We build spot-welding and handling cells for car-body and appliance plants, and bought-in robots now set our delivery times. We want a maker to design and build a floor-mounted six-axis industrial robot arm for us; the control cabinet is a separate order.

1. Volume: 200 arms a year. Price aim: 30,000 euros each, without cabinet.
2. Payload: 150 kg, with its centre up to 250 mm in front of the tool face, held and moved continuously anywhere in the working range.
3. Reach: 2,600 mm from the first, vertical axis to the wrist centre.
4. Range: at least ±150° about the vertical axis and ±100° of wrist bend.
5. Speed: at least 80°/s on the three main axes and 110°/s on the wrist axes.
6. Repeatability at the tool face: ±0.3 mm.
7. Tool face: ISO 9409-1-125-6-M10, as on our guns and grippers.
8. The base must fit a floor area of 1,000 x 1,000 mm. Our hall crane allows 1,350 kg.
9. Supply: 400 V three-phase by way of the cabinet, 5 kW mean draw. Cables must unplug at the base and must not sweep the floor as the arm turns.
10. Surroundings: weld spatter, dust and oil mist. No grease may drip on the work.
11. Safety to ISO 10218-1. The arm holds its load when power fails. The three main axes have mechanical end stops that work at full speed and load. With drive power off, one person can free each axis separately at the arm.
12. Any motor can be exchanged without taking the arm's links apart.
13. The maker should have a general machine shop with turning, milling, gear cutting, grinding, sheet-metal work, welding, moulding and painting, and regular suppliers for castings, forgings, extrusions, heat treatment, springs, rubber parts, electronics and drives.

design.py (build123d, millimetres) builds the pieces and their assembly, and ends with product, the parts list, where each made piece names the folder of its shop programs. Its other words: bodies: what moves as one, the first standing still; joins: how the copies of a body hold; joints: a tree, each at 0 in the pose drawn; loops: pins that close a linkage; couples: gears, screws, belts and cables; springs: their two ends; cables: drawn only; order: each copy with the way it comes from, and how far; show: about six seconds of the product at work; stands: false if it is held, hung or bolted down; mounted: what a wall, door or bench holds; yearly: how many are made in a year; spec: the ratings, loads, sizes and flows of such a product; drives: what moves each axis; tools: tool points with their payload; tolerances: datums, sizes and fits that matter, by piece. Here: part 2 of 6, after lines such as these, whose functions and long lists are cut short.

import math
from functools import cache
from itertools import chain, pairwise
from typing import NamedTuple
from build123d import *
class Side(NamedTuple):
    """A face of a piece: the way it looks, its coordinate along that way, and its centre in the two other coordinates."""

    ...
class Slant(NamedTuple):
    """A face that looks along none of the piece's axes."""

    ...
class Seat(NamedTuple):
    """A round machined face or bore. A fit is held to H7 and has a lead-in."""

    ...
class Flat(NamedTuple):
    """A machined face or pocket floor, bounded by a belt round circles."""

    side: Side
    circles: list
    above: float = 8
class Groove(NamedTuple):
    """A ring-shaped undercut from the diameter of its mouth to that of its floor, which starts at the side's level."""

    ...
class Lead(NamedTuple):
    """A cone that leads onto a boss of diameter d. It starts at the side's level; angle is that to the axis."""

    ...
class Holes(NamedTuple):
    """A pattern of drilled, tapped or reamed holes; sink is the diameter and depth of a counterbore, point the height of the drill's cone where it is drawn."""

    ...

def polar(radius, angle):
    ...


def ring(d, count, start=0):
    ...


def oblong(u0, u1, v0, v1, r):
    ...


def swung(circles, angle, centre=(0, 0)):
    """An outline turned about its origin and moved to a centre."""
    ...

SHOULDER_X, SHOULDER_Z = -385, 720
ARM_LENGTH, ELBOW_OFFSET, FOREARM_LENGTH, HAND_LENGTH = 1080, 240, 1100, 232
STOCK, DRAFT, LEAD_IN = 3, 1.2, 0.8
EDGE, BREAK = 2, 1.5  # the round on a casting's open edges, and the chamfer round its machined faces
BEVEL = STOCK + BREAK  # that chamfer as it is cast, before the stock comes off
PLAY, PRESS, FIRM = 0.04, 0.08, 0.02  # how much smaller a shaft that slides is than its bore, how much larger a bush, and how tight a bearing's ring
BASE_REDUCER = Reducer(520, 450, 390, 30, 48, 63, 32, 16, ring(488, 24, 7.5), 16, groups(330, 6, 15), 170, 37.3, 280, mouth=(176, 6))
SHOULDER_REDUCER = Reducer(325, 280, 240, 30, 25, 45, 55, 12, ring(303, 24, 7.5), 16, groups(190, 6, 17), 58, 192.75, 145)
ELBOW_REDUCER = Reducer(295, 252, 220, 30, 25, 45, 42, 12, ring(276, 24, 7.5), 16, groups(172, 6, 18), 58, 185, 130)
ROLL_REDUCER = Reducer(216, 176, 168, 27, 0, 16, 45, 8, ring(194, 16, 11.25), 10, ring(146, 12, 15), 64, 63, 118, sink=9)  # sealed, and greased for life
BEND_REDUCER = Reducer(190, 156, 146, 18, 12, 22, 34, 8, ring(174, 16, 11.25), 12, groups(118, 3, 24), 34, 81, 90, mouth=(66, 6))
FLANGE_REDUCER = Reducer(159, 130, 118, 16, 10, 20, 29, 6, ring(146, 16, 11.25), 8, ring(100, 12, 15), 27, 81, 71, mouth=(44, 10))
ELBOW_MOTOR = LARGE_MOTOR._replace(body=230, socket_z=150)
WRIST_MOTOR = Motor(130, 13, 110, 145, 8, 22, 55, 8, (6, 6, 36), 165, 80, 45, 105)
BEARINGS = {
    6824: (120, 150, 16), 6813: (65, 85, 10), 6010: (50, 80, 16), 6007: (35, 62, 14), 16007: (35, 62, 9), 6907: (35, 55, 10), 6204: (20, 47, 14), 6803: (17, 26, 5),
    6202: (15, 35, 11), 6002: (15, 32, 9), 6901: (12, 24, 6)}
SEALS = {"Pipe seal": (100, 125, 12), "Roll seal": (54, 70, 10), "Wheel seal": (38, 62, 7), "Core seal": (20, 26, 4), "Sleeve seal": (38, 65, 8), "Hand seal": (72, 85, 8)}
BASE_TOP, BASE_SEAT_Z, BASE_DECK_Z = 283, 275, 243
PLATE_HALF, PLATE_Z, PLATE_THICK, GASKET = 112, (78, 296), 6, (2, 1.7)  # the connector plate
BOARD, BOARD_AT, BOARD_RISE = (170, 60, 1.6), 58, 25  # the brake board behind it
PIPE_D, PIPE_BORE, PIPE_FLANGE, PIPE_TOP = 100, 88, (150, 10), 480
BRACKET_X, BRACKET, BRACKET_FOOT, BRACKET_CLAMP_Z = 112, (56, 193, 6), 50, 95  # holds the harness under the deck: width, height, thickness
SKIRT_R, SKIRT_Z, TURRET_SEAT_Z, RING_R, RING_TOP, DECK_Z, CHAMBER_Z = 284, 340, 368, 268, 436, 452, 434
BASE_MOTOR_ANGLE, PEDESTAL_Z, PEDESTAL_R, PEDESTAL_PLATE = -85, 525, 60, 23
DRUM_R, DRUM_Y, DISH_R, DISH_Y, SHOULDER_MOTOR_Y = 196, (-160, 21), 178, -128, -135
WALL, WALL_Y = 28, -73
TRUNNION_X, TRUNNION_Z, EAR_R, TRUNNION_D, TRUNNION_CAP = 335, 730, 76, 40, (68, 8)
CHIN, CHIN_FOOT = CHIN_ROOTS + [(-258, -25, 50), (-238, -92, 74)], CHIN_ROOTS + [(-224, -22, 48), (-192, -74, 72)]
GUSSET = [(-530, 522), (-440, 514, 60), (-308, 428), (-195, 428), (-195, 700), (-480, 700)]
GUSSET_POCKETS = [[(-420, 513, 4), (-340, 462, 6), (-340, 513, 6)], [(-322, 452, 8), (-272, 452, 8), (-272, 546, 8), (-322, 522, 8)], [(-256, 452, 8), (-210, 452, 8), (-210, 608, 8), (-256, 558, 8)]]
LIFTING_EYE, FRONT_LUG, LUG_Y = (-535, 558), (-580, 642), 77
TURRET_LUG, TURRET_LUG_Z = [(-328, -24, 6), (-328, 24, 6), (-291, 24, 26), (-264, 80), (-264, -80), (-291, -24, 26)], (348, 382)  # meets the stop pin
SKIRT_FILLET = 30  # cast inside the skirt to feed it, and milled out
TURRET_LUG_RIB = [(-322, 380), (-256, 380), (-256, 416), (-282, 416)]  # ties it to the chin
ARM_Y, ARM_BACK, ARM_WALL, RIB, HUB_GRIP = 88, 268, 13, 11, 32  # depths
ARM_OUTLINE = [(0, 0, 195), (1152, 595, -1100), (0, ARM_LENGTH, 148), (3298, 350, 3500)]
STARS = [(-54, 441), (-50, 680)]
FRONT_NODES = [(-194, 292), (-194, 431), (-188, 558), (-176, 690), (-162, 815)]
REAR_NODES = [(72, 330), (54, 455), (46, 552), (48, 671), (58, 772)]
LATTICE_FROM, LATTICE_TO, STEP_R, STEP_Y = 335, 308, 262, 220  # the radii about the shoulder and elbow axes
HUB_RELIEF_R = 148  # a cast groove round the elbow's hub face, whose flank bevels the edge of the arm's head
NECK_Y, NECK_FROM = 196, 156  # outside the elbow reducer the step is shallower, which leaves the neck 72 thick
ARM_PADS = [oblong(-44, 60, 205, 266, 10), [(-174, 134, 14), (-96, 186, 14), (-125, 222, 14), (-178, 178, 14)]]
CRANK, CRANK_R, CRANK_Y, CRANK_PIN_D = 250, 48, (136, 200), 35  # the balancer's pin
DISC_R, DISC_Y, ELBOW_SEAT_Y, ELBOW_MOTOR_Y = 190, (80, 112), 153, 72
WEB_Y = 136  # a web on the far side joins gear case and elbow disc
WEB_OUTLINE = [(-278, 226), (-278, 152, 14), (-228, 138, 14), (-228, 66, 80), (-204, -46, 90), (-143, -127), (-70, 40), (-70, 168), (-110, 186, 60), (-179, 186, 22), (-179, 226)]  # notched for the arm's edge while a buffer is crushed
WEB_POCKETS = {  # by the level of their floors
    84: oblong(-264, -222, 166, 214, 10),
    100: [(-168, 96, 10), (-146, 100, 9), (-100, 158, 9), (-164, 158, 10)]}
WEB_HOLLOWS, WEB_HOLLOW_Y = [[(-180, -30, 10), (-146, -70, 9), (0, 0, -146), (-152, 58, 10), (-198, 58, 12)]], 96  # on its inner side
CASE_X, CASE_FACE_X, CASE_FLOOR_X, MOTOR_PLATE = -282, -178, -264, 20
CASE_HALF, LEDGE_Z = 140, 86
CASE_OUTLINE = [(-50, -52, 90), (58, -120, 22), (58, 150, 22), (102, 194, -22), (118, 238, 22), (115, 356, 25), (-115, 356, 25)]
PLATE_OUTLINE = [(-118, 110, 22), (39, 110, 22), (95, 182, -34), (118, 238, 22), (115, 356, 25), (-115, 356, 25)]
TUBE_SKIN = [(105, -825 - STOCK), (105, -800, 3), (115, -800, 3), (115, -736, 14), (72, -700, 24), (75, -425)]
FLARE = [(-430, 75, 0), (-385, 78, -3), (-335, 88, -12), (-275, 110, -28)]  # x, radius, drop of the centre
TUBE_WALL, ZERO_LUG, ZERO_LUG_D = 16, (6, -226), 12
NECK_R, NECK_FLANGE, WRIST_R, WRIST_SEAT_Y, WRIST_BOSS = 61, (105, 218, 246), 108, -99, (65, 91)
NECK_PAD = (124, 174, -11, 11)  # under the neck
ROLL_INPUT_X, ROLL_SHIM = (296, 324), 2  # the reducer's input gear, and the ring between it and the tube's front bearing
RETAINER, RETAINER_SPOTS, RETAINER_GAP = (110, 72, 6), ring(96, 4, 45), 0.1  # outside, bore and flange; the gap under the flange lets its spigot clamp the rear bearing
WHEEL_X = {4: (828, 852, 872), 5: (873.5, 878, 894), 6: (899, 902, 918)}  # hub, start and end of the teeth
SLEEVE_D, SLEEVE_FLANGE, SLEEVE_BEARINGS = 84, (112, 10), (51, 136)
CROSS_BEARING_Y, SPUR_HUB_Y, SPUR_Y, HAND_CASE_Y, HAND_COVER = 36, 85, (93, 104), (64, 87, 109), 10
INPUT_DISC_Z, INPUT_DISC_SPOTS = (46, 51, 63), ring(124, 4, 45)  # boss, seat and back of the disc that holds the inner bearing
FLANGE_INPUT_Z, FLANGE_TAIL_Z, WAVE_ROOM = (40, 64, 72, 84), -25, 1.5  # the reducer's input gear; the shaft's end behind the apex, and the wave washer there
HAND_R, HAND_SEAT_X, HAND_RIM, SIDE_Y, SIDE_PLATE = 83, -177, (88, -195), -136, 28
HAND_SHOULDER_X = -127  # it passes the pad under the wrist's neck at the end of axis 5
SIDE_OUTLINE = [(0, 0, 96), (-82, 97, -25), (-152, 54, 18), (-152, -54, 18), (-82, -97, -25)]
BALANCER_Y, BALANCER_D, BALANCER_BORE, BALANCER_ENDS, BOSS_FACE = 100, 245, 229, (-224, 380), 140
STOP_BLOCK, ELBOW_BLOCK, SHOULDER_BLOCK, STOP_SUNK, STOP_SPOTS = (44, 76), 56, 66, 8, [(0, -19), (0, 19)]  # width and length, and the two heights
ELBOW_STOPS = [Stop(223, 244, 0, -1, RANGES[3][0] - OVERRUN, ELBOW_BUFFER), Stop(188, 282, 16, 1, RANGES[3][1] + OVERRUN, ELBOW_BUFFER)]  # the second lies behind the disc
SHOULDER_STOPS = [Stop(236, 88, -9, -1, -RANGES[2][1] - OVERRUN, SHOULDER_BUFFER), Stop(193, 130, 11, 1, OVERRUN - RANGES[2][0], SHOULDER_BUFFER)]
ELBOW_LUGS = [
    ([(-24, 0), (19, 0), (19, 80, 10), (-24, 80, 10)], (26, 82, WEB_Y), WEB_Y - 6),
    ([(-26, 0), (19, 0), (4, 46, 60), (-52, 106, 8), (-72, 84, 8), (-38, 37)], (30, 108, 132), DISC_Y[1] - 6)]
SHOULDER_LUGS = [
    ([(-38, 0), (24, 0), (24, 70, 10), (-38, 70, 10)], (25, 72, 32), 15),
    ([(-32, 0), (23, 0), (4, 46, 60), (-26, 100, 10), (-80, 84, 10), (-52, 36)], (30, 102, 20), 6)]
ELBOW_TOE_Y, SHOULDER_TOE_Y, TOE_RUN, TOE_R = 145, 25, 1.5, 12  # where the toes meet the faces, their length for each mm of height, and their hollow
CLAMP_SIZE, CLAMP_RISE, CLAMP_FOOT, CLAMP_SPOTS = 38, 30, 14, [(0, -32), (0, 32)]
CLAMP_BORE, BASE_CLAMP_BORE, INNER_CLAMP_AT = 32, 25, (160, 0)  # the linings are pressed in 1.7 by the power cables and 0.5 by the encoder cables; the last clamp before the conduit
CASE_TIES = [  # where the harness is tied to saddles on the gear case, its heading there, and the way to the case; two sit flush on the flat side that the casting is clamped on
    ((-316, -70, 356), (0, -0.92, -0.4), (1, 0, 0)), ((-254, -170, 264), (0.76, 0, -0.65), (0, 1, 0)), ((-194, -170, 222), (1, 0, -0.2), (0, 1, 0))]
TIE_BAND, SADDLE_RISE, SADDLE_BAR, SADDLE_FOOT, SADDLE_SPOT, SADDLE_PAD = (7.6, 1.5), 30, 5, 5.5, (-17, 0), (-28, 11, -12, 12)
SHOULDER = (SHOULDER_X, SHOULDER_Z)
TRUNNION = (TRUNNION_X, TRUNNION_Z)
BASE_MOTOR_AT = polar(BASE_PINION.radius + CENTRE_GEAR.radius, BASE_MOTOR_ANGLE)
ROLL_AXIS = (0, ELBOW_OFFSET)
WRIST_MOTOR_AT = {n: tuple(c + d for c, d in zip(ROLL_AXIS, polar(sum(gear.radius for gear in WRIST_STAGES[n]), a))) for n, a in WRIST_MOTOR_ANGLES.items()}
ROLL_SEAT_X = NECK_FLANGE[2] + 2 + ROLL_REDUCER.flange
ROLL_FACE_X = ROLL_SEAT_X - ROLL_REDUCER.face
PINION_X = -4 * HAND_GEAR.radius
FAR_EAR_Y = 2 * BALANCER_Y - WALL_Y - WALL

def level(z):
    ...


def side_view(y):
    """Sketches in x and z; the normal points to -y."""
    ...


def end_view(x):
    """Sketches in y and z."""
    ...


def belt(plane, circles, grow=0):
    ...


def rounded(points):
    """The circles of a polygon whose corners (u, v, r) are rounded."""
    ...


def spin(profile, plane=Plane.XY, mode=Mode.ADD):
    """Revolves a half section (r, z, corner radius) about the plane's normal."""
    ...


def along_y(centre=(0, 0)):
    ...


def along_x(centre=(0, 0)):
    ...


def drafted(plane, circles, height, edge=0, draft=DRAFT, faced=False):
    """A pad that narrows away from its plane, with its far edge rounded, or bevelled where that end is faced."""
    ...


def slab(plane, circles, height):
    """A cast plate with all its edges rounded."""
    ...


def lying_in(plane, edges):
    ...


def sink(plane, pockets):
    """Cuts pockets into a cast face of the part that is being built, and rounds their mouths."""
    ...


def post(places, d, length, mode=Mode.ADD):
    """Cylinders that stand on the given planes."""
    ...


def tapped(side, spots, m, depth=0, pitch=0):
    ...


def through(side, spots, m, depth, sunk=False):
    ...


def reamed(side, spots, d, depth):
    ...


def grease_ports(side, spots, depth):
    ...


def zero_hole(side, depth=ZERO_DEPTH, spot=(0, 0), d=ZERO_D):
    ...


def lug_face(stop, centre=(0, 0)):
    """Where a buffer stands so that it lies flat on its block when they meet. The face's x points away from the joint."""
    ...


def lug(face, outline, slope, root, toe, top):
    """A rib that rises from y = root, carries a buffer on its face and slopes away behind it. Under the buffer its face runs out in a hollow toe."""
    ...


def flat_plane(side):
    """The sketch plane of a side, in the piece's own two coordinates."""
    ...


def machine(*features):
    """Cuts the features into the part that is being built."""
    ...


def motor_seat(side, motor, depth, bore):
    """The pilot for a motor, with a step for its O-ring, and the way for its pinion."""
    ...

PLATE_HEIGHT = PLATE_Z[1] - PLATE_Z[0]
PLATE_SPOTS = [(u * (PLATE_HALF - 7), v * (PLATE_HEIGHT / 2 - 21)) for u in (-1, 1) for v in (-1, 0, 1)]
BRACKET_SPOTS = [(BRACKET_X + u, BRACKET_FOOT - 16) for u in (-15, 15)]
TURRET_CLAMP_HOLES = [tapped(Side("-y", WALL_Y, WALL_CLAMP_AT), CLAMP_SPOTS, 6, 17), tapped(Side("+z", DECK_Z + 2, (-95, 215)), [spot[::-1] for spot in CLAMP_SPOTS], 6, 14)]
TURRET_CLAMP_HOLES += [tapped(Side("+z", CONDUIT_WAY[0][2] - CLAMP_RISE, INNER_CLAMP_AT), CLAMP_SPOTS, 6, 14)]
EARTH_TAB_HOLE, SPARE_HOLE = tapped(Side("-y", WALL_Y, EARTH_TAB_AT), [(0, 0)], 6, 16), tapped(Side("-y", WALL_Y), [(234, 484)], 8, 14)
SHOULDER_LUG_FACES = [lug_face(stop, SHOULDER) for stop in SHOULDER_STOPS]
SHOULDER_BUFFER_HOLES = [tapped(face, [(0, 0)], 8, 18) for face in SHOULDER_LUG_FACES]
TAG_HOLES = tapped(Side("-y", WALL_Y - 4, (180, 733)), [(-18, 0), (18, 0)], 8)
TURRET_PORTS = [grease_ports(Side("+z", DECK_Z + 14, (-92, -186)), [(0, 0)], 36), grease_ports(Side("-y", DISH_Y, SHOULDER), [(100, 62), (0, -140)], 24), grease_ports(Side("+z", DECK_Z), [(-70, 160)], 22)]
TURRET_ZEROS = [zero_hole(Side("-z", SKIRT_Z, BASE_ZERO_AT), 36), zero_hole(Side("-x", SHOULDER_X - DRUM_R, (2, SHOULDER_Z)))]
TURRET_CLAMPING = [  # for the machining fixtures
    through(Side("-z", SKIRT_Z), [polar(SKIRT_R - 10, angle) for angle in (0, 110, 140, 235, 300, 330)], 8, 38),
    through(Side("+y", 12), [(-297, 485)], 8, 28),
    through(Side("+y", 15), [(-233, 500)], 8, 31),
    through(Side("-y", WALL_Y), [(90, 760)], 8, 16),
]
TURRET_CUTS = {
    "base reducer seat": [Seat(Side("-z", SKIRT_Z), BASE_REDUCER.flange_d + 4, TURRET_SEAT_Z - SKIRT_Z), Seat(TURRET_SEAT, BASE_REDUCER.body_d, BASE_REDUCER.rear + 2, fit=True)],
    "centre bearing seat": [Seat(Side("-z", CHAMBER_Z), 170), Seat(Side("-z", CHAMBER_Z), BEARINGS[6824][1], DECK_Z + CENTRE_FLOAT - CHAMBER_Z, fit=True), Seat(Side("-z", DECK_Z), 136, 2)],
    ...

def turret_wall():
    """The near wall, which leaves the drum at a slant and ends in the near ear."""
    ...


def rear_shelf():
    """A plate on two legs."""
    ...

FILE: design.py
@cache
def turret_casting():
    with BuildPart() as turret:
        spin([(0, SKIRT_Z), (SKIRT_R, SKIRT_Z, EDGE), (SKIRT_R - 1, 372, 8), (RING_R - 8, 378), (0, 378)])
        for spot in TURRET_CLAMPING[0].spots:  # dimples in the sloping ledge, which break the mouths of the fixture's holes
            spin([(0, -6), (7, 1), (0, 1)], Plane((*spot, 374), z_dir=(*spot, 4 * RING_R)), Mode.SUBTRACT)
        spin([(0, 372), (RING_R - 2, 372), (RING_R - 2, RING_TOP - 12), (RING_R - 4, RING_TOP - 4), (RING_R - 10, RING_TOP), (0, RING_TOP)])
        loft([belt(level(372), CHIN_FOOT), belt(level(RING_TOP - 12), CHIN), belt(level(RING_TOP - 4), CHIN, -2), belt(level(RING_TOP), CHIN, -8)], ruled=True)
        spin([(0, RING_TOP - 4), (250, RING_TOP - 4), (205, DECK_Z, 60), (92, DECK_Z, 8), (86, DECK_Z + 24, 8), (0, DECK_Z + 24)])
        add(slab(level(TURRET_LUG_Z[0]), rounded(TURRET_LUG), TURRET_LUG_Z[1] - TURRET_LUG_Z[0]))
        add(slab(side_view(22), rounded(TURRET_LUG_RIB), 44))
        add(turret_wall())
        spin([(0, DRUM_Y[0]), (DRUM_R, DRUM_Y[0], 8), (DRUM_R, DRUM_Y[1] - 4, 4), (DRUM_R - 14, DRUM_Y[1] - 2), (DRUM_R - 14 - STOCK - 2, DRUM_Y[1] + STOCK), (0, DRUM_Y[1] + STOCK)], along_y(SHOULDER))
        add(slab(side_view(-148), rounded(GUSSET), -160))
        add([drafted(side_view(-152), rounded(pocket), -138, draft=1) for pocket in GUSSET_POCKETS], mode=Mode.SUBTRACT)
        fillet(turret.edges(Select.NEW), EDGE)
        add(slab(side_view(-125), [(*LIFTING_EYE, 36), (-470, 560, 45), (-490, 620, 30)], -30))
        spin([(0, -126), (18, -126), (15, -123), (15, -97), (18, -94), (18, -90), (0, -90)], along_y(LIFTING_EYE), Mode.SUBTRACT)
        add(slab(side_view(-40), [(*FRONT_LUG, 24), (-555, 650, 28)], -40))
        add([lug(face, *rib, SHOULDER_TOE_Y, LUG_Y) for face, rib in zip(SHOULDER_LUG_FACES, SHOULDER_LUGS)])
        add(rear_shelf())
        far_ear = [(-45, 380), (120, 380), (250, 440, 80), (430, 745, EAR_R), (385, 812, 50), (290, 812, EAR_R), (-45, 450)]
        add(slab(side_view(FAR_EAR_Y), rounded(far_ear), -WALL))
        sink(side_view(FAR_EAR_Y + WALL), drafted(side_view(FAR_EAR_Y + WALL + 1), rounded([(0, 440, 10), (232, 466, 16), (335, 650, 16), (245, 712, 16)]), 15, 6, 5))
        spin([(0, FAR_EAR_Y + 5), (42, FAR_EAR_Y + 5), (40, FAR_EAR_Y + WALL + STOCK), (0, FAR_EAR_Y + WALL + STOCK)], along_y(TRUNNION))
        for spot in ((250, 716), (268, 524)):  # pads for the machining fixture
            spin([(0, FAR_EAR_Y + 5), (13, FAR_EAR_Y + 5), (13, SKIRT_R, EDGE), (0, SKIRT_R)], along_y(spot))
        tie = [(20, 408), (175, 408), (246, 441, 10), (258, 468, 6), (236, 468, 6), (215, 434, 20), (20, 434)]  # joins the ears
        extrude(belt(side_view(WALL_Y + 4), rounded(tie)), WALL_Y - FAR_EAR_Y - 4)
        x, y = BASE_MOTOR_AT
        spin([(0, RING_TOP - 6), (PEDESTAL_R + 12, RING_TOP - 6), (PEDESTAL_R, DECK_Z + 6, 20), (PEDESTAL_R, PEDESTAL_Z - 10), (0, PEDESTAL_Z - 10)], Side("+z", 0, BASE_MOTOR_AT).plane())
        under = level(PEDESTAL_Z - PEDESTAL_PLATE)
        plate = drafted(under, oblong(x - 90, x + 90, y - 90, y + 90, 10), PEDESTAL_PLATE + STOCK, draft=0, faced=True)
        add(plate.fillet(EDGE, lying_in(under, plate.edges())))
        extrude(belt(level(RING_TOP), oblong(x - 44, x + 44, y + 20, WALL_Y + 6, 6)), PEDESTAL_Z - RING_TOP - 6)
        spin([(0, -30), (17, -30), (17, 0, EDGE), (0, 0)], TURRET_PORTS[0].side.plane())
        add(drafted(level(RING_TOP - 12), oblong(-141, -49, 198, 232, 12), DECK_Z + 14 - RING_TOP, EDGE))
        add(drafted(level(DECK_Z - 2), swung(oblong(-14, 14, -52, 43, 8), 0, INNER_CLAMP_AT), TURRET_CLAMP_HOLES[2].side.level - DECK_Z + 2, EDGE))
        spin([(0, DRUM_Y[0] - 1), (DISH_R + 3, DRUM_Y[0] - 1), (DISH_R - 8, DISH_Y, 10), (0, DISH_Y)], along_y(SHOULDER), Mode.SUBTRACT)
        fillet(lying_in(side_view(DRUM_Y[0]), turret.edges(Select.NEW)), EDGE)
        add(drafted(side_view(DISH_Y + 1), oblong(SHOULDER_X - 92, SHOULDER_X + 92, SHOULDER_Z - 92, SHOULDER_Z + 92, 20), DISH_Y + 1 - SHOULDER_MOTOR_Y + STOCK, draft=8, faced=True))
        bore = SHOULDER_REDUCER.body_d / 2 - STOCK
        spin([(0, -150), (35, -150), (35, -108), (178, -108, 14), (178, -17, 14), (bore, -17), (bore, 40), (0, 40)], along_y(SHOULDER), Mode.SUBTRACT)
        skirt, pilot = BASE_REDUCER.flange_d / 2 - 1, BASE_REDUCER.body_d / 2 - STOCK
        room = [(0, 300), (skirt, 300), (skirt, TURRET_SEAT_Z - STOCK, SKIRT_FILLET), (pilot, TURRET_SEAT_Z - STOCK), (pilot, CHAMBER_Z, 4), (84, CHAMBER_Z), (82, CHAMBER_Z - STOCK)]
        spin([*room, (72, CHAMBER_Z - STOCK), (72, DECK_Z - STOCK), (59, DECK_Z - STOCK), (59, DECK_Z + 11), (50, DECK_Z + 11), (50, DECK_Z + 21), (58, DECK_Z + 22), (57, PIPE_TOP + 12), (0, PIPE_TOP + 12)], mode=Mode.SUBTRACT)
        post([Side("+z", TURRET_SEAT_Z + BASE_REDUCER.rear + 2, BASE_MOTOR_AT).plane()], 88, 150, Mode.SUBTRACT)
        add(drafted(level(CHAMBER_Z - 1), oblong(x - 30, x + 30, y + 30, -96, 10), 68, 6, 2), mode=Mode.SUBTRACT)
    return turret.part


def make_turret():
    with BuildPart() as turret:
        add(turret_casting())
        machine(*chain(*TURRET_CUTS.values()), *TURRET_CLAMP_HOLES, TAG_HOLES, EARTH_TAB_HOLE, SPARE_HOLE, *SHOULDER_BUFFER_HOLES, *TURRET_PORTS, *TURRET_ZEROS, *TURRET_CLAMPING)
    return turret.part


# Lower arm
ARM_SEATS = [Side("-y", ARM_Y), Side("-y", STEP_Y, (0, ARM_LENGTH))]
ARM_HUBS = [seat._replace(way="+y", level=seat.level + 8 + HUB_GRIP) for seat in ARM_SEATS]
ARM_REDUCERS = [SHOULDER_REDUCER, ELBOW_REDUCER]
ARM_CARRIER_HOLES = [through(hub, unit.carrier_spots, 16, HUB_GRIP + 1) for hub, unit in zip(ARM_HUBS, ARM_REDUCERS)]
CRANK_BACK = Side("+y", CRANK_Y[1], (CRANK, 0))
CRANK_FACE = Side("-y", BALANCER_Y + 12.5, (CRANK, 0))
STOPS = ELBOW_STOPS + SHOULDER_STOPS
ARM_STOPS = [Side("-y", face + STOP_SUNK, *swung([(stop.radius, 0)], stop.angle, (0, z))) for stops, face, z in ((ELBOW_STOPS, NECK_Y, ARM_LENGTH), (SHOULDER_STOPS, ARM_Y, 0)) for stop in stops]
STOP_POCKET = oblong(-STOP_BLOCK[0] / 2 - 9, STOP_BLOCK[0] / 2 + 9, -STOP_BLOCK[1] / 2 - 0.1, STOP_BLOCK[1] / 2 + 0.1, 10.5)
ARM_STOP_HOLES = [tapped(side, swung(STOP_SPOTS, stop.heading), 16, 30) for side, stop in zip(ARM_STOPS, STOPS)]
ARM_ZEROS = [zero_hole(Side("-x", -ARM_OUTLINE[0][2], (ARM_Y + 14, 0))), zero_hole(Side("-y", NECK_Y, (0, ARM_LENGTH)), 20, ZERO_LUG, ZERO_LUG_D)]
ARM_CLAMP_HOLES = [tapped(Side("+y", ARM_BACK, (-62, z)), [spot[::-1] for spot in CLAMP_SPOTS], 6, 14) for z in (STARS[0][1], STARS[1][1])]
ARM_CLAMPING = through(Side("+y", ARM_BACK), [(-147, 388), (24, 409), (-129, 728), (19, 708)], 8, 15)  # drains, which also take the fixture's screws
ARM_CUTS = {
    "hub face": [Seat(ARM_SEATS[0], 380), Seat(ARM_SEATS[1], 2 * HUB_RELIEF_R)],
    "carrier pilot": [Seat(seat, unit.carrier_d, 8, fit=True) for seat, unit in zip(ARM_SEATS, ARM_REDUCERS)],
    "screw seat": [Seat(ARM_HUBS[0], 238), Seat(ARM_HUBS[1], 206, above=12)],
    "stop pocket": [Flat(side, swung(STOP_POCKET, stop.heading), STOP_SUNK + STOCK + 1) for side, stop in zip(ARM_STOPS, STOPS)],
    "crank": [Seat(CRANK_FACE, 56), Seat(CRANK_BACK, 64), Seat(CRANK_BACK, CRANK_PIN_D, CRANK_Y[1] - CRANK_FACE.level + 1, fit=True)],
    "carrier screws": ARM_CARRIER_HOLES, "stop screws": ARM_STOP_HOLES,
}


@cache
def lattice():
    """The twelve triangular openings between the ribs."""
    ribs = [(FRONT_NODES[2], REAR_NODES[2])] + [(star, rail[2 * k + n]) for k, star in enumerate(STARS) for rail in (FRONT_NODES, REAR_NODES) for n in range(3)]
    with BuildSketch() as openings:
        add(belt(Plane.XY, ARM_OUTLINE, -ARM_WALL))
        Circle(LATTICE_FROM, mode=Mode.SUBTRACT)
        with Locations((0, ARM_LENGTH)):
            Circle(LATTICE_TO, mode=Mode.SUBTRACT)
        add([belt(Plane.XY, [(*a, RIB / 2), (*b, RIB / 2)]) for a, b in ribs], mode=Mode.SUBTRACT)
        add([face for face in openings.faces() if face.area > 1000], mode=Mode.REPLACE)
    return openings.sketch


def pocket_corners(face):
    """The three farthest corners of an opening, anticlockwise and rounded."""
    points = [(v.X, v.Y) for v in face.vertices()]
    triples = [(a, b, c) for a in points for b in points for c in points]
    best = max(triples, key=lambda t: (t[1][0] - t[0][0]) * (t[2][1] - t[0][1]) - (t[1][1] - t[0][1]) * (t[2][0] - t[0][0]))
    return rounded([(*p, 4.5) for p in best])


@cache
def arm_casting():
    depth = ARM_BACK - ARM_Y
    with BuildPart() as arm:
        add(drafted(side_view(ARM_Y), ARM_OUTLINE, -depth, 16))
        step = [(STEP_R + 10, ARM_Y - 5), (STEP_R - 4, NECK_Y, 10), (NECK_FROM + 2, NECK_Y, 4), (NECK_FROM - 3, STEP_Y - STOCK, 6)]
        spin([(0, ARM_Y - 5), *step, (0, STEP_Y - STOCK)], along_y((0, ARM_LENGTH)), Mode.SUBTRACT)
        fillet(lying_in(side_view(ARM_Y), arm.edges()) + arm.edges(Select.NEW), EDGE)
        spin([(HUB_RELIEF_R - 9, STEP_Y - 5), (HUB_RELIEF_R, STEP_Y + 4, 3), (HUB_RELIEF_R + 7, STEP_Y - 5)], along_y((0, ARM_LENGTH)), Mode.SUBTRACT)
        crank = drafted(side_view(CRANK_Y[0]), [(120, 0, 110), (CRANK, 0, CRANK_R)], CRANK_Y[0] - CRANK_Y[1] + 2, 8)
        add(crank.fillet(EDGE, lying_in(side_view(CRANK_Y[0]), crank.edges())))
        spin([(0, CRANK_FACE.level - STOCK), (24, CRANK_FACE.level - STOCK), (30, CRANK_Y[0] + 1), (0, CRANK_Y[0] + 1)], along_y((CRANK, 0)))
        spin([(0, CRANK_Y[1] - 4), (32, CRANK_Y[1] - 4), (25, CRANK_Y[1] + STOCK), (0, CRANK_Y[1] + STOCK)], along_y((CRANK, 0)))
        sink(side_view(ARM_Y), [drafted(side_view(ARM_Y - 1), pocket_corners(face), ARM_WALL + 1 - depth, draft=1) for face in lattice().faces()])
        spin([(0, ARM_Y - 1), (117, ARM_Y - 1), (116, ARM_Y + 5), (0, ARM_Y + 5)], along_y(), Mode.SUBTRACT)
        spin([(118, ARM_Y + 1), (117, ARM_Y + 1), (118, ARM_Y - STOCK), (186, ARM_Y - STOCK), (187, ARM_Y + 1)], along_y())
        add([drafted(side_view(ARM_Y + 1), pad, STOCK + 1, EDGE, 10) for pad in ARM_PADS])
        # The far side is hollowed for the screws and to save weight
        hub, web = ARM_HUBS[0].level + STOCK, ARM_Y + 22
        spin([(0, web), (68, web, 8), (74, hub - BEVEL), (74 + BEVEL, hub), (118 - BEVEL, hub), (118, hub - BEVEL), (126, web, 8), (172, web, 16), (175, ARM_BACK + 1), (0, ARM_BACK + 1)], along_y(), Mode.SUBTRACT)
        extrude(belt(end_view(-200), rounded([(ARM_BACK + 1, 20), (ARM_BACK - 90, -200), (ARM_BACK + 1, -200)])), 400, mode=Mode.SUBTRACT)
        fillet(arm.edges(Select.NEW) + [edge for edge in lying_in(side_view(ARM_BACK), arm.edges()) if edge.bounding_box().max.Z < ARM_OUTLINE[0][2]], EDGE)
        seat = ARM_HUBS[1].level + STOCK
        spin([(0, STEP_Y + 22), (60, STEP_Y + 22, 8), (65, seat - BEVEL), (65 + BEVEL, seat), (99, seat), (105, ARM_BACK + 1), (0, ARM_BACK + 1)], along_y((0, ARM_LENGTH)), Mode.SUBTRACT)
        sink(side_view(ARM_BACK), drafted(side_view(ARM_BACK + 1), [(0, 0, -188), (78, 205, 14), (52, 280, 14), (-160, 250, 14), (-160, 150, 14)], depth - 26, 8))
        add([drafted(side_view(web - 1), swung([(u, v, 19) for u, v in STOP_SPOTS], stop.heading, side.centre), -33, 6, 3) for side, stop in zip(ARM_STOPS[2:], SHOULDER_STOPS)])
    return arm.part


def make_lower_arm():
    with BuildPart() as arm:
        add(arm_casting())
        machine(*chain(*ARM_CUTS.values()), *ARM_CLAMP_HOLES, *ARM_ZEROS, ARM_CLAMPING)
    return arm.part


# Forearm: elbow housing, gear case and tube in one casting
ELBOW_PAD = Side("-y", ELBOW_MOTOR_Y)
ELBOW_BACK = Side("+y", ELBOW_SEAT_Y)
CASE_FACE = Side("+x", CASE_FACE_X)
NOSE = Side("-x", ROLL_SEAT_X - FOREARM_LENGTH, ROLL_AXIS)
CASE_FLOOR = Side("+x", CASE_FLOOR_X, ROLL_AXIS)
ROLL_SHOULDER = Side("+x", WHEEL_X[4][0] - BEARINGS[6010][2] - FOREARM_LENGTH, ROLL_AXIS)
FRONT_BEARING_X = ROLL_INPUT_X[1] + ROLL_SHIM
NOSE_WEB, NOSE_HUB = Side("-x", ROLL_INPUT_X[1] - FOREARM_LENGTH, ROLL_AXIS), (102, 21)  # carries the roll tube's front bearing
CASE_SPOTS = [(46, 157), (46, 106), (-124, 104), (-127, 200), (-100, 368), (0, 368), (100, 368), (98, 228)]
CASE_DOWELS = [(50, 368), (-127, 152)]
CASE_ROOM = [(-92, 142, 18), (*WRIST_MOTOR_AT[4], 46), (95, 182, -52), (*WRIST_MOTOR_AT[6], 52), (80, 332, 22), (-98, 332, 22), (-98, 280, 22)]
ELBOW_CASE_HOLES = tapped(ELBOW_BACK, ELBOW_REDUCER.case_spots, 12, 33)
ELBOW_MOTOR_HOLES = tapped(ELBOW_PAD, ELBOW_MOTOR.spots, 12, 28)
ROLL_CASE_HOLES = tapped(NOSE, ROLL_REDUCER.case_spots, 8, 25)
CASE_HOLES = tapped(CASE_FACE, CASE_SPOTS, 8, 18)
CASE_DOWEL_HOLES = reamed(CASE_FACE, CASE_DOWELS, 8, 12)
RETAINER_THREADS = tapped(CASE_FLOOR, RETAINER_SPOTS, 6, 16)
FOREARM_ZEROS = [zero_hole(Side("-y", DISC_Y[0]), 24, ZERO_LUG, ZERO_LUG_D), zero_hole(Side("-y", -TUBE_SKIN[0][0], (NOSE.level + 12, ELBOW_OFFSET)))]
FOREARM_PORTS = [
    *[grease_ports(Side("-y", -CASE_HALF), [(-205, z)], 34) for z in (135, 268)], grease_ports(Side("-y", DISC_Y[0]), [(0, -120), (120, 0)], 32),
    grease_ports(Side("-y", -TUBE_SKIN[2][0]), [(-748, ELBOW_OFFSET)], 24)]  # the last lets out what a failed seal has passed
TUBE_PADS = [Side("+z", ELBOW_OFFSET + 78, (x, 0)) for x in (-640, -520, -400)]
TUBE_PAD_HOLES = [tapped(pad, [(0, 0)], 8, 9) for pad in TUBE_PADS]
FOREARM_CLAMP_HOLES = tapped(Side("+y", CASE_HALF, (-223, 268)), [spot[::-1] for spot in CLAMP_SPOTS], 6, 14)
ELBOW_LUG_FACES = [lug_face(stop) for stop in ELBOW_STOPS]
ELBOW_BUFFER_HOLES = [tapped(face, [(0, 0)], 8, 22) for face in ELBOW_LUG_FACES]
TIE_PLANES = [Plane(point, x_dir=Vector(toward) - way * way.dot(Vector(toward)), z_dir=way) for point, heading, toward in CASE_TIES for way in [Vector(heading).normalized()]]
SADDLE_PADS = [Slant(Plane(tie.origin + tie.x_dir * SADDLE_RISE, x_dir=tie.z_dir, z_dir=-tie.x_dir)) for tie in TIE_PLANES]
SADDLE_THREADS = [tapped(pad, [SADDLE_SPOT], 6, 13) for pad in SADDLE_PADS]
FOREARM_CLAMPING = [  # for the machining fixtures
    through(Side("-x", CASE_X), [(-108, z) for z in (-45, -15, 15, 45)], 8, 123),
    through(Side("-y", DISC_Y[0]), [*[polar(DISC_R - 8, angle) for angle in (20, 90, 104)], ZERO_LUG], 8, 36),
]
FOREARM_CUTS = {
    "elbow reducer seat": [Seat(ELBOW_BACK, 314), Seat(ELBOW_BACK, ELBOW_REDUCER.body_d, ELBOW_REDUCER.rear + 2, fit=True)],
    "elbow motor seat": [Seat(ELBOW_PAD, 250), *motor_seat(ELBOW_PAD, ELBOW_MOTOR, 42, 76)],
    "face of the gear case": [Flat(CASE_FACE, [(u, v, r + 2) for u, v, r in PLATE_OUTLINE], 80)],
    "roll bearing seat": [Seat(CASE_FLOOR, RETAINER[0] + 2), Seat(CASE_FLOOR, BEARINGS[6010][1] - FIRM, CASE_FLOOR_X - ROLL_SHOULDER.level, fit=True)],
    "roll seal seat": [Seat(ROLL_SHOULDER, SEALS["Roll seal"][1], SEALS["Roll seal"][2] + 1, fit=True)],
    "roll reducer seat": [Seat(NOSE, 224), Seat(NOSE, ROLL_REDUCER.body_d, ROLL_REDUCER.rear + 2, fit=True)],
    "front bearing seat": [Seat(NOSE_WEB, NOSE_HUB[0] + 6), Seat(NOSE_WEB, BEARINGS[6010][1], NOSE_HUB[1] + 1, fit=True)],
    "case screws": [ELBOW_CASE_HOLES, ROLL_CASE_HOLES], "motor screws": [ELBOW_MOTOR_HOLES], "plate screws": [CASE_HOLES], "plate dowels": [CASE_DOWEL_HOLES],
}


@cache
def gear_case():
    with BuildPart() as case:
        extrude(belt(end_view(CASE_X), CASE_OUTLINE), 180)
        fillet(case.faces().sort_by(Axis.X)[0].edges(), 18)
        step = [(CASE_FACE_X + STOCK, 400), (CASE_FACE_X + STOCK, LEDGE_Z + 4), (-160, LEDGE_Z + 1), (0, LEDGE_Z - 2), (0, 400)]
        extrude(belt(side_view(-150), rounded(step)), -300, mode=Mode.SUBTRACT)
        spin([(0, -150), (177, -150), (130, DISC_Y[0] + 1), (0, DISC_Y[0] + 1)], along_y(), Mode.SUBTRACT)
        fillet(case.edges(Select.NEW).sort_by(Axis.Y)[0], EDGE)
        chamfer(lying_in(end_view(CASE_FACE_X + STOCK), case.edges()).sort_by(Axis.Z)[1:], BEVEL)
    return case.part


def lower_hollow():
    """The gear case is hollow under the gears, and open to the far side."""
    with BuildPart() as hollow:
        extrude(belt(end_view(CASE_X + TUBE_WALL), [(-50, -52, 74), (46, -104, 16), (46, 56, 16), (-108, 56, 16)]), 150)
        extrude(belt(end_view(CASE_X + TUBE_WALL), [(-108, 40, 16), (50, 40, 12), (52, 150, 12), (*WRIST_MOTOR_AT[4], -58), (-108, 84, 16)]), 60)
        spin([(0, -150), (194, -150), (147, DISC_Y[0] + 1), (0, DISC_Y[0] + 1)], along_y(), Mode.SUBTRACT)
        extrude(belt(side_view(40), oblong(CASE_X + TUBE_WALL + 2, -214, -112, -56, 22)), -50)
        extrude([belt(side_view(50), outline) for outline in WEB_HOLLOWS], 50 - WEB_HOLLOW_Y)
    return hollow.part


@cache
def forearm_casting():
    with BuildPart() as forearm:
        spin([(0, TUBE_SKIN[0][1]), *TUBE_SKIN, (0, FLARE[-1][0] - 30)], along_x(ROLL_AXIS))
        loft([Face(Wire.make_circle(r - 0.3, Side("+x", x, (0, ELBOW_OFFSET + drop)).plane())) for x, r, drop in FLARE])
        add(gear_case())
        near, far = DISC_Y[0] - 1, DISC_Y[1]
        spin([(0, near + 1), (DISC_R, near + 1, 6), (DISC_R - 1, far, 6), (172, far + 4, 6), (156, ELBOW_SEAT_Y - 10, 20), (154.5, ELBOW_SEAT_Y - BREAK), (154.5 - BEVEL, ELBOW_SEAT_Y + STOCK), (0, ELBOW_SEAT_Y + STOCK)], along_y())
        add(drafted(side_view(DISC_Y[0] + 1), oblong(-90, 90, -90, 90, 16), DISC_Y[0] + 1 - ELBOW_MOTOR_Y + STOCK, draft=8, faced=True))
        add(slab(side_view(DISC_Y[0] + 0.5), [(*ZERO_LUG, 20), (2, -170, 34)], -20))
        web = extrude(belt(side_view(DISC_Y[0]), rounded(WEB_OUTLINE)), DISC_Y[0] - WEB_Y, mode=Mode.PRIVATE)
        add(web.fillet(EDGE, lying_in(side_view(WEB_Y), web.edges())))
        add([drafted(side_view(WEB_Y + 1), pocket, WEB_Y + 1 - floor, 5, 2) for floor, pocket in WEB_POCKETS.items()], mode=Mode.SUBTRACT)
        fillet(forearm.edges(Select.NEW), EDGE)
        add([lug(face, *rib, ELBOW_TOE_Y, NECK_Y - 6) for face, rib in zip(ELBOW_LUG_FACES, ELBOW_LUGS)])
        add([drafted(pad.plane(out=-16), oblong(*SADDLE_PAD, 5), 16, draft=5) for pad in SADDLE_PADS[:2]])
        post([pad.plane(out=-12) for pad in TUBE_PADS], 26, 12)
        post([Side("-x", CASE_X + 10, (0, 112)).plane()], 36, 38)
        post([Side("-x", CASE_X + 2, (-40, -50)).plane()], 30, 6)
        bore = ROLL_REDUCER.body_d / 2 - STOCK
        inner = TUBE_SKIN[-2][0] - TUBE_WALL
        seat, hub, web = BEARINGS[6010][1] / 2 - STOCK, NOSE_HUB[0] / 2, NOSE_WEB.level
        nose_web = [(bore, web + 2, 2), (hub + 2, web + 2), (hub, web - STOCK), (seat, web - STOCK), (seat, web + NOSE_HUB[1]), (hub, web + NOSE_HUB[1], 3), (hub + 4, web + 13, 5), (bore + 12, web + 13, 6)]
        tube_room = [(0, -850), (bore, -850), *nose_web, (bore + 12, -746, 8), (inner, -712, 20), (inner + 3, -400, 60), (inner + 8, -300, 12)]
        spin([*tube_room, (31, -298), (31, CASE_FLOOR_X + 10), (0, CASE_FLOOR_X + 10)], along_x(ROLL_AXIS), Mode.SUBTRACT)
        extrude(belt(end_view(CASE_FLOOR_X), CASE_ROOM), 100, mode=Mode.SUBTRACT)
        spin([(31, CASE_FLOOR_X - 1), (RETAINER[0] / 2, CASE_FLOOR_X - 1), (RETAINER[0] / 2 - 1, CASE_FLOOR_X + STOCK), (31, CASE_FLOOR_X + STOCK)], along_x(ROLL_AXIS))
        loft([Face(Wire.make_circle(r - TUBE_WALL - 2, Side("+x", x, (0, ELBOW_OFFSET + drop)).plane())) for x, r, drop in (*FLARE[:3], (-298, 100, -21))], mode=Mode.SUBTRACT)
        spin([(31, -304), (44, -304), (46, -297), (31, -297)], along_x(ROLL_AXIS))
        add(lower_hollow(), mode=Mode.SUBTRACT)
        pilot, floor = ELBOW_REDUCER.body_d / 2 - STOCK, ELBOW_SEAT_Y - ELBOW_REDUCER.rear - 2 + STOCK
        spin([(0, 50), (35, 50), (35, floor), (pilot, floor), (pilot, 170), (0, 170)], along_y(), Mode.SUBTRACT)
    return forearm.part


def make_forearm():
    with BuildPart() as forearm:
        add(forearm_casting())
        machine(*chain(*FOREARM_CUTS.values()), *FOREARM_ZEROS, *FOREARM_PORTS, *TUBE_PAD_HOLES, FOREARM_CLAMP_HOLES, *ELBOW_BUFFER_HOLES, *SADDLE_THREADS, RETAINER_THREADS, *FOREARM_CLAMPING)
    return forearm.part


# Wrist body
NECK_BACK = Side("+x", NECK_FLANGE[2])
SLEEVE_SEAT = Side("+x", ROLL_FACE_X - SLEEVE_FLANGE[1] - 0.5)
WRIST_SEAT = Side("-y", WRIST_SEAT_Y)
WRIST_FAR = Side("+y", WRIST_BOSS[1])
ROLL_CARRIER_HOLES = through(Side("+x", ROLL_FACE_X), ROLL_REDUCER.carrier_spots, 10, ROLL_FACE_X - NECK_FLANGE[1] + 1)
SLEEVE_SPOTS = ring(98, 4, 45)
SLEEVE_HOLES = tapped(SLEEVE_SEAT, SLEEVE_SPOTS, 6, 14)
BEND_CASE_HOLES = tapped(WRIST_SEAT, BEND_REDUCER.case_spots, 8, 20)
WRIST_PORT = grease_ports(Side("-z", -79), [(0, -5)], 18)

INPUT_DISC_SEAT = Side("-y", -INPUT_DISC_Z[1])
INPUT_DISC_HOLES = tapped(INPUT_DISC_SEAT, INPUT_DISC_SPOTS, 6, 14)
WRIST_ZEROS = [zero_hole(Side("-y", -NECK_FLANGE[0], (ROLL_FACE_X, 0))), zero_hole(Side("+x", WRIST_R, (WRIST_SEAT_Y + 10, 0)))]
HAND_BEARING_Y = HAND_CASE_Y[1] - BEARINGS[6813][2]
# The boss carries the hand's far bearing and, under it, a hardened and ground ring that the hand's seal runs on
TRACK_Y, TRACK_LEAD = 62, (3, 30)  # the ring's foot; the length of its cone, and the angle to the axis
HAND_JOURNAL = Groove(WRIST_FAR.sunk(-1), 76, WRIST_BOSS[0] + FIRM / 2, WRIST_BOSS[1] + 1 - TRACK_Y)
JOURNAL_LEAD = Lead(WRIST_FAR, HAND_JOURNAL.floor, 1, 30)
HAND_CLIP, HAND_CLIP_Y = (68, 63.4, 1.5), HAND_CASE_Y[1] + 0.2  # the bearing's outer ring floats, and this snap ring keeps its inner one on the boss: outside, groove and thickness
HAND_CLIP_GROOVE = Groove(Side("+y", HAND_CLIP_Y + HAND_CLIP[2]), WRIST_BOSS[0], HAND_CLIP[1], HAND_CLIP[2] + 0.1)
MITRE_WAY = 44  # the bore that a small mitre gear goes in through; it is cored


def cross_bore(side, depth):
    """The seat of two 6204 bearings, with the groove of their circlip (DIN 472) and the way for the mitre gear."""
    _, d, width = BEARINGS[6204]
    top = side._replace(level=CROSS_BEARING_Y + 2 * width)
    return [Seat(side, d, side.level - CROSS_BEARING_Y, fit=True), Seat(side, MITRE_WAY, depth), Groove(top.sunk(-1.85), d, 49.5, 1.85)]


WRIST_CUTS = {
    "carrier pilot": [Seat(NECK_BACK, 224), Seat(NECK_BACK, ROLL_REDUCER.carrier_d, NECK_FLANGE[2] - ROLL_FACE_X, fit=True)],
    "sleeve seat": [Seat(SLEEVE_SEAT, SLEEVE_FLANGE[0] + 2, above=12), Seat(SLEEVE_SEAT, SLEEVE_D, 52, fit=True)],
    "back of the flange": [Groove(Side("+x", NECK_FLANGE[1]), 2 * NECK_FLANGE[0] + 4, 2 * NECK_R + 6, 10)],
    "bend reducer seat": [Seat(WRIST_SEAT, BEND_REDUCER.flange_d + 4, above=20), Seat(WRIST_SEAT, BEND_REDUCER.body_d, INPUT_DISC_SEAT.level - WRIST_SEAT_Y, fit=True)],
    "end of the boss": [Seat(WRIST_FAR, 84)], "hand bearing journal": [HAND_JOURNAL], "lead-in of the journal": [JOURNAL_LEAD], "snap ring groove": [HAND_CLIP_GROOVE],
    "cross bearing seat": cross_bore(WRIST_FAR, 65),
    "carrier screws": [ROLL_CARRIER_HOLES], "sleeve screws": [SLEEVE_HOLES], "case screws": [BEND_CASE_HOLES], "disc screws": [INPUT_DISC_HOLES],
}


@cache
def wrist_casting():
    r, x0, x1 = NECK_FLANGE
    with BuildPart() as wrist:
        rim, boss = WRIST_SEAT_Y - 14, WRIST_BOSS[0] / 2 + STOCK
        spin([(0, rim), (WRIST_R - 1, rim, 5), (WRIST_R, -64, 10), (80, -38, 10), (79, 0), (77, 60, 16), (boss + 2, 60), (boss, WRIST_BOSS[1] + STOCK), (0, WRIST_BOSS[1] + STOCK)], along_y())
        flange = [(r - BEVEL, x0 - STOCK), (r, x0 + BREAK), (r, x1 - BREAK), (r - BEVEL, x1 + STOCK)]
        spin([(0, 20), (NECK_R - 6, 20), (NECK_R - 4, 70), (NECK_R, 130), (NECK_R, x0 - 2 * STOCK - 1), (NECK_R + STOCK + 1, x0 - STOCK), *flange, (0, x1 + STOCK)], along_x())
        add(drafted(level(6 - NECK_R), oblong(*NECK_PAD, 6), -11, 2, 8))
        pilot, floor, core = BEND_REDUCER.body_d / 2 - STOCK, INPUT_DISC_SEAT.level - STOCK, MITRE_WAY / 2 - STOCK
        spin([(0, rim - 9), (94, rim - 9), (94, WRIST_SEAT_Y - STOCK), (pilot, WRIST_SEAT_Y - STOCK), (pilot, floor), (55, floor), (55, -30), (66, -20, 10), (65, 44, 14), (34, 44, 4), (33, 39.5), (25, 30.5), (core, 30.5), (core, WRIST_BOSS[1] + 10), (0, WRIST_BOSS[1] + 10)], along_y(), Mode.SUBTRACT)
        carrier = ROLL_REDUCER.carrier_d / 2 - STOCK
        spin([(0, 36), (46, 36, 4), (46, 160, 6), (SLEEVE_D / 2 - STOCK, 172), (SLEEVE_D / 2 - STOCK, ROLL_FACE_X + STOCK), (carrier, ROLL_FACE_X + STOCK), (carrier, 260), (0, 260)], along_x(), Mode.SUBTRACT)
    return wrist.part


def make_wrist_body():
    with BuildPart() as wrist:
        add(wrist_casting())
        machine(*chain(*WRIST_CUTS.values()), WRIST_PORT, *WRIST_ZEROS)
    return wrist.part


# Hand
HAND_SEAT = Side("-x", HAND_SEAT_X)
HAND_SIDE = Side("-y", SIDE_Y)
HAND_FAR = Side("+y", HAND_CASE_Y[2])
HAND_FLOOR = Side("+y", HAND_CASE_Y[1])
HAND_CASE = [(PINION_X, 0, 52), (0, 0, 60)]
SIDE_SPOTS = [(x, z) for x in (-124, -154) for z in (-46, 0, 46)]
SIDE_DOWELS = [(-139, z) for z in (-58, 58)]  # they take the peak torque of axis 5 without the screws' friction, at 14 kN and 180 MPa each
COVER_SPOTS = [(x, side * z) for x, z in ((36, 36), (-20, 49), (-85, 45), (-151, 31)) for side in (-1, 1)]
FLANGE_CASE_HOLES = tapped(HAND_SEAT, FLANGE_REDUCER.case_spots, 6, 16)
SIDE_HOLES = tapped(HAND_SIDE, SIDE_SPOTS, 10, 23)
SIDE_DOWEL_HOLES = reamed(HAND_SIDE, SIDE_DOWELS, 10, 22)._replace(point=3)
COVER_HOLES = tapped(HAND_FAR, COVER_SPOTS, 6)
IDLER_HOLE = reamed(HAND_FLOOR, [(PINION_X / 2, 0)], 12, 14)
HAND_PORTS = [grease_ports(Side(way, sign * (HAND_R - 0.7)), [(-137, 0)], 11) for way, sign in (("+z", 1), ("-z", -1))]
HAND_GREASE_WAYS = [Holes(port.side, port.spots, 6, 62) for port in HAND_PORTS]
HAND_ZERO = zero_hole(Side("+z", HAND_RIM[0], (HAND_RIM[1] + 8, 0)), 7)
HAND_CHAMBER = Side("-x", PINION_X + 14)
HAND_SEAL_Y = HAND_BEARING_Y - TRACK_LEAD[0] - SEALS["Hand seal"][2] - 0.5
HAND_CUTS = {
    "rim": [Seat(Side("-x", HAND_RIM[1]), 190)],
    "flange reducer seat": [Seat(HAND_SEAT, FLANGE_REDUCER.flange_d + 3, above=20), Seat(HAND_SEAT, FLANGE_REDUCER.body_d, FLANGE_REDUCER.rear + 1, fit=True)],
    "side face": [Flat(HAND_SIDE, oblong(-176, -104, -76, 76, 12))],
    "gear case": [Flat(HAND_FAR, [(u, v, r + 6) for u, v, r in HAND_CASE]), Flat(HAND_FLOOR, [(PINION_X, 0, 36), (0, 0, 36)], 24)],
    "hand bearing seat": [Seat(HAND_FLOOR, 90, above=24), Seat(HAND_FLOOR, BEARINGS[6813][1], HAND_FLOOR.level - HAND_SEAL_Y, fit=True), Seat(HAND_FLOOR, 79, 25)],
    "pinion bearing seat": cross_bore(HAND_FLOOR._replace(centre=(PINION_X, 0)), 72),
    "input bearing seat": [Seat(HAND_CHAMBER, BEARINGS[6901][1], PINION_X - FLANGE_TAIL_Z + WAVE_ROOM - HAND_CHAMBER.level, fit=True)],
    "case screws": [FLANGE_CASE_HOLES], "side screws": [SIDE_HOLES], "cover screws": [COVER_HOLES], "idler stud": [IDLER_HOLE],
}


@cache
def hand_casting():
    rim, front = HAND_RIM[0], HAND_RIM[1] - STOCK
    with BuildPart() as hand:
        spin([(0, front), (rim, front), (rim, -168, 3), (HAND_R, -162, 6), (HAND_R - 1, HAND_SHOULDER_X, 6), (56, -112, 10), (36, -98, 8), (0, -97)], along_x())
        add(drafted(side_view(-45), oblong(-170, -111, -70, 70, 16), -45 - SIDE_Y + STOCK))
        spin([(0, -26), (33, -26, 12), (34, HAND_CASE_Y[0] + 2), (0, HAND_CASE_Y[0] + 2)], along_y((PINION_X, 0)))
        add(drafted(side_view(HAND_CASE_Y[0]), HAND_CASE, HAND_CASE_Y[0] - HAND_CASE_Y[2] - STOCK))
        add(drafted(side_view(HAND_CASE_Y[2] + STOCK + 1), [(PINION_X, 0, 33), (0, 0, 33)], HAND_CASE_Y[2] - HAND_CASE_Y[1] + 1, draft=3), mode=Mode.SUBTRACT)
        flange, pilot = FLANGE_REDUCER.flange_d / 2 - 1, FLANGE_REDUCER.body_d / 2 - STOCK
        floor = HAND_SEAT_X + FLANGE_REDUCER.rear - 2
        spin([(0, -220), (flange, -220), (flange, HAND_SEAT_X - STOCK), (pilot, HAND_SEAT_X - STOCK), (pilot, floor), (25, floor), (24, HAND_CHAMBER.level, 8), (0, HAND_CHAMBER.level)], along_x(), Mode.SUBTRACT)
        spin([(0, -12), (19, -12, 8), (19, HAND_CASE_Y[2]), (0, HAND_CASE_Y[2])], along_y((PINION_X, 0)), Mode.SUBTRACT)
    return hand.part


def make_hand():
    with BuildPart() as hand:
        add(hand_casting())
        machine(*chain(*HAND_CUTS.values()), *HAND_PORTS, *HAND_GREASE_WAYS, HAND_ZERO, SIDE_DOWEL_HOLES)
    return hand.part


# Milled plates
MOTOR_FACE = Side("+x", CASE_FACE_X + MOTOR_PLATE)
WRIST_MOTOR_SEATS = {n: MOTOR_FACE._replace(centre=at) for n, at in WRIST_MOTOR_AT.items()}
WRIST_MOTOR_HOLES = tapped(MOTOR_FACE, [(y + u, z + v) for y, z in WRIST_MOTOR_AT.values() for u, v in WRIST_MOTOR.spots], 8, 14)
MOTOR_PLATE_HOLES = through(MOTOR_FACE, CASE_SPOTS, 8, MOTOR_PLATE + 0.5, sunk=True)
DOWEL_WAY = math.degrees(math.atan2(CASE_DOWELS[0][1] - CASE_DOWELS[1][1], CASE_DOWELS[0][0] - CASE_DOWELS[1][0]))
DOWEL_SLOT = Flat(MOTOR_FACE.sunk(MOTOR_PLATE + 0.5), [(CASE_DOWELS[1][0] + u, CASE_DOWELS[1][1] + v, 4) for u, v in (polar(-2, DOWEL_WAY), polar(2, DOWEL_WAY))], MOTOR_PLATE + 1)  # points at the other dowel
MOTOR_PLATE_CUTS = {
    "motor seat": [cut for seat in WRIST_MOTOR_SEATS.values() for cut in motor_seat(seat, WRIST_MOTOR, MOTOR_PLATE + 0.5, 100)],
    "room for the core shaft": [Seat(Side("-x", CASE_FACE_X, ROLL_AXIS), 22, 3)],
    "motor screws": [WRIST_MOTOR_HOLES], "case screws": [MOTOR_PLATE_HOLES], "dowel": [reamed(MOTOR_FACE, CASE_DOWELS[:1], 8, MOTOR_PLATE + 1)], "dowel slot": [DOWEL_SLOT],
}
SIDE_FACE = Side("-y", SIDE_Y - SIDE_PLATE)
SIDE_CARRIER_HOLES = through(SIDE_FACE, BEND_REDUCER.carrier_spots, 12, SIDE_PLATE + 0.5)._replace(sink=(22, 15))
SIDE_PLATE_HOLES = through(SIDE_FACE, SIDE_SPOTS, 10, SIDE_PLATE + 0.5)._replace(sink=(20, 12.6))
SIDE_PORT = grease_ports(SIDE_FACE, [(-28, 0)], SIDE_PLATE + 1)
SIDE_ZERO = zero_hole(Side("+x", SIDE_OUTLINE[0][2], (SIDE_Y - 12, 0)))
SIDE_PLATE_DOWEL_HOLES = reamed(SIDE_FACE, SIDE_DOWELS, 10, SIDE_PLATE + 1)  # reamed through into the hand, once that has centred itself on its far bearing
SIDE_PLATE_CUTS = {
    "carrier pilot": [Seat(Side("+y", SIDE_Y), BEND_REDUCER.carrier_d, 3, fit=True)],
    "input bearing seat": [Seat(Side("+y", SIDE_Y - 3), BEARINGS[6002][1], BEARINGS[6002][2] + 1.5, fit=True)],
    "recess": [Seat(SIDE_FACE, 40, 4)], "grease port": [SIDE_PORT],
    "carrier screws": [SIDE_CARRIER_HOLES], "hand screws": [SIDE_PLATE_HOLES],
}
COVER_FACE = Side("+y", HAND_CASE_Y[2] + HAND_COVER)
COVER_OUTLINE = [(u, v, r - 1) for u, v, r in HAND_CASE]
HAND_COVER_HOLES = through(COVER_FACE, COVER_SPOTS, 6, HAND_COVER + 0.5, sunk=True)
COVER_PORTS = grease_ports(COVER_FACE, [(PINION_X - 25, 0), (25, 0)], HAND_COVER + 2)  # fill and vent the spur gears' case
STOP_OUTLINE = oblong(-STOP_BLOCK[0] / 2, STOP_BLOCK[0] / 2, -STOP_BLOCK[1] / 2, STOP_BLOCK[1] / 2, 3)
STOP_HOLES = {height: through(Side("+z", height), STOP_SPOTS, 16, height + 0.5, sunk=True) for height in (ELBOW_BLOCK, SHOULDER_BLOCK)}
PLATE_EDGE = {"motor": 1, "side": 2.5, "cover": 1, "stop": 1}


def plate(side, outline, thickness, edge):
    """A plate behind the given face, whose outer edge is chamfered."""
    with BuildPart() as blank:
        extrude(belt(flat_plane(side), outline), thickness, dir=-side.plane().z_dir)
        chamfer(blank.faces().sort_by(Axis((0, 0, 0), side.plane().z_dir))[-1].edges(), edge)
    add(blank.part)


def make_motor_plate():
    with BuildPart() as piece:
        plate(MOTOR_FACE, PLATE_OUTLINE, MOTOR_PLATE, PLATE_EDGE["motor"])
        machine(*chain(*MOTOR_PLATE_CUTS.values()))
    return piece.part


def make_side_plate():
    with BuildPart() as piece:
        plate(SIDE_FACE, SIDE_OUTLINE, SIDE_PLATE, PLATE_EDGE["side"])
        machine(*chain(*SIDE_PLATE_CUTS.values()), SIDE_ZERO, SIDE_PLATE_DOWEL_HOLES)
    return piece.part


def make_hand_cover():
    with BuildPart() as piece:
        plate(COVER_FACE, COVER_OUTLINE, HAND_COVER, PLATE_EDGE["cover"])
        machine(HAND_COVER_HOLES, COVER_PORTS)
    return piece.part


def stop_block(height):
    with BuildPart() as piece:
        plate(STOP_HOLES[height].side, STOP_OUTLINE, height, PLATE_EDGE["stop"])
        machine(STOP_HOLES[height])
    return piece.part


def make_stop_block():
    return stop_block(ELBOW_BLOCK)


def make_shoulder_stop_block():
    return stop_block(SHOULDER_BLOCK)


# Connector plate and brake board
CONNECTOR_OUTLINE = oblong(-PLATE_HALF, PLATE_HALF, -PLATE_HEIGHT / 2, PLATE_HEIGHT / 2, 10)
CONNECTOR_FACE = Side("+z", PLATE_THICK)
SOCKET_SPOTS, SOCKET_CUTOUTS, SOCKET_SCREWS = [(-50, -32), (45, -50)], [(74, 82), (35, 66)], [(65, 110), (32, 83)]  # bulkhead housings of size 32 B for power and 10 B for signals
SOCKET_DEPTH = 38  # with the frame that grips the cables
BUTTON_V, BUTTON_LEADS = BOARD_AT + 12, (-2.4, 2.4)
BUTTON_SPOTS = [(46 - 22 * k, BUTTON_V) for k in range(6)] + [(70, BUTTON_V)]  # one for each brake, and the enabling button that must be held with it
GUARD_OUTLINE, GUARD_THICK = oblong(-88, 94, BUTTON_V - 15, BUTTON_V + 15, 6), 12  # the buttons lie 4 deep in its finger holes
GUARD_SPOTS = [(-81, BUTTON_V), (87, BUTTON_V)]
BATTERY_AT, BATTERY_LEAD, EARTH_AT = (52, 33), (52, 21), (84, -66)
BOARD_SPOTS = [(u * (BOARD[0] / 2 - 5), v * (BOARD[1] / 2 - 5)) for u in (-1, 0, 1) for v in (-1, 1)]
SOCKET_HOLES = tapped(CONNECTOR_FACE, [(x + u * w / 2, y + v * h / 2) for (x, y), (w, h) in zip(SOCKET_SPOTS, SOCKET_SCREWS) for u in (-1, 1) for v in (-1, 1)], 4, PLATE_THICK + 2)
BATTERY_HOLES = tapped(CONNECTOR_FACE, [(BATTERY_AT[0] + u, BATTERY_AT[1]) for u in (-42, 42)], 4, PLATE_THICK + 2)
EARTH_HOLE = tapped(Side("-z", 0), [EARTH_AT], 6, PLATE_THICK + 2)
GUARD_THREADS = tapped(CONNECTOR_FACE, GUARD_SPOTS, 4, PLATE_THICK + 2)
CONNECTOR_HOLES = [
    through(CONNECTOR_FACE, PLATE_SPOTS, 6, PLATE_THICK + 1),
    Holes(CONNECTOR_FACE, BUTTON_SPOTS, 7.2, PLATE_THICK + 1),
    Holes(CONNECTOR_FACE, [(u, v + BOARD_AT) for u, v in BOARD_SPOTS], 4.2, PLATE_THICK + 1),
    Holes(CONNECTOR_FACE, [BATTERY_LEAD], 8, PLATE_THICK + 1),
]
CONNECTOR_WINDOWS = [oblong(x - w / 2, x + w / 2, y - h / 2, y + h / 2, 2) for (x, y), (w, h) in zip(SOCKET_SPOTS, SOCKET_CUTOUTS)]


def make_connector_plate():
    with BuildPart() as piece:
        extrude(belt(Plane.XY, CONNECTOR_OUTLINE), PLATE_THICK)
        extrude([belt(Plane.XY, window) for window in CONNECTOR_WINDOWS], PLATE_THICK, mode=Mode.SUBTRACT)
        machine(*CONNECTOR_HOLES, SOCKET_HOLES, BATTERY_HOLES, EARTH_HOLE, GUARD_THREADS)
    return piece.part


GUARD_HOLES = [Holes(Side("+z", GUARD_THICK), BUTTON_SPOTS, 16, GUARD_THICK + 1), through(Side("+z", GUARD_THICK), GUARD_SPOTS, 4, GUARD_THICK + 1)]


def make_button_guard():
    with BuildPart() as piece:
        extrude(belt(Plane.XY, GUARD_OUTLINE), GUARD_THICK)
        machine(*GUARD_HOLES)
    return piece.part


# The harness bracket lies along x with its foot at x = 0, folded up; a clamp sits on either side of it
BRACKET_CLAMP_HOLES = [tapped(Side(way, z, (BASE_DECK_Z - BRACKET_CLAMP_Z, y)), [spot[::-1] for spot in CLAMP_SPOTS], 6, BRACKET[2] + 2) for way, z, y in (("+z", BRACKET[2], 14), ("-z", 0, -14))]
BRACKET_FOOT_HOLES = through(Side("-x", 0), [(BRACKET_X - x, y + BRACKET[2] / 2) for x, y in BRACKET_SPOTS], 8, BRACKET[2] + 1)
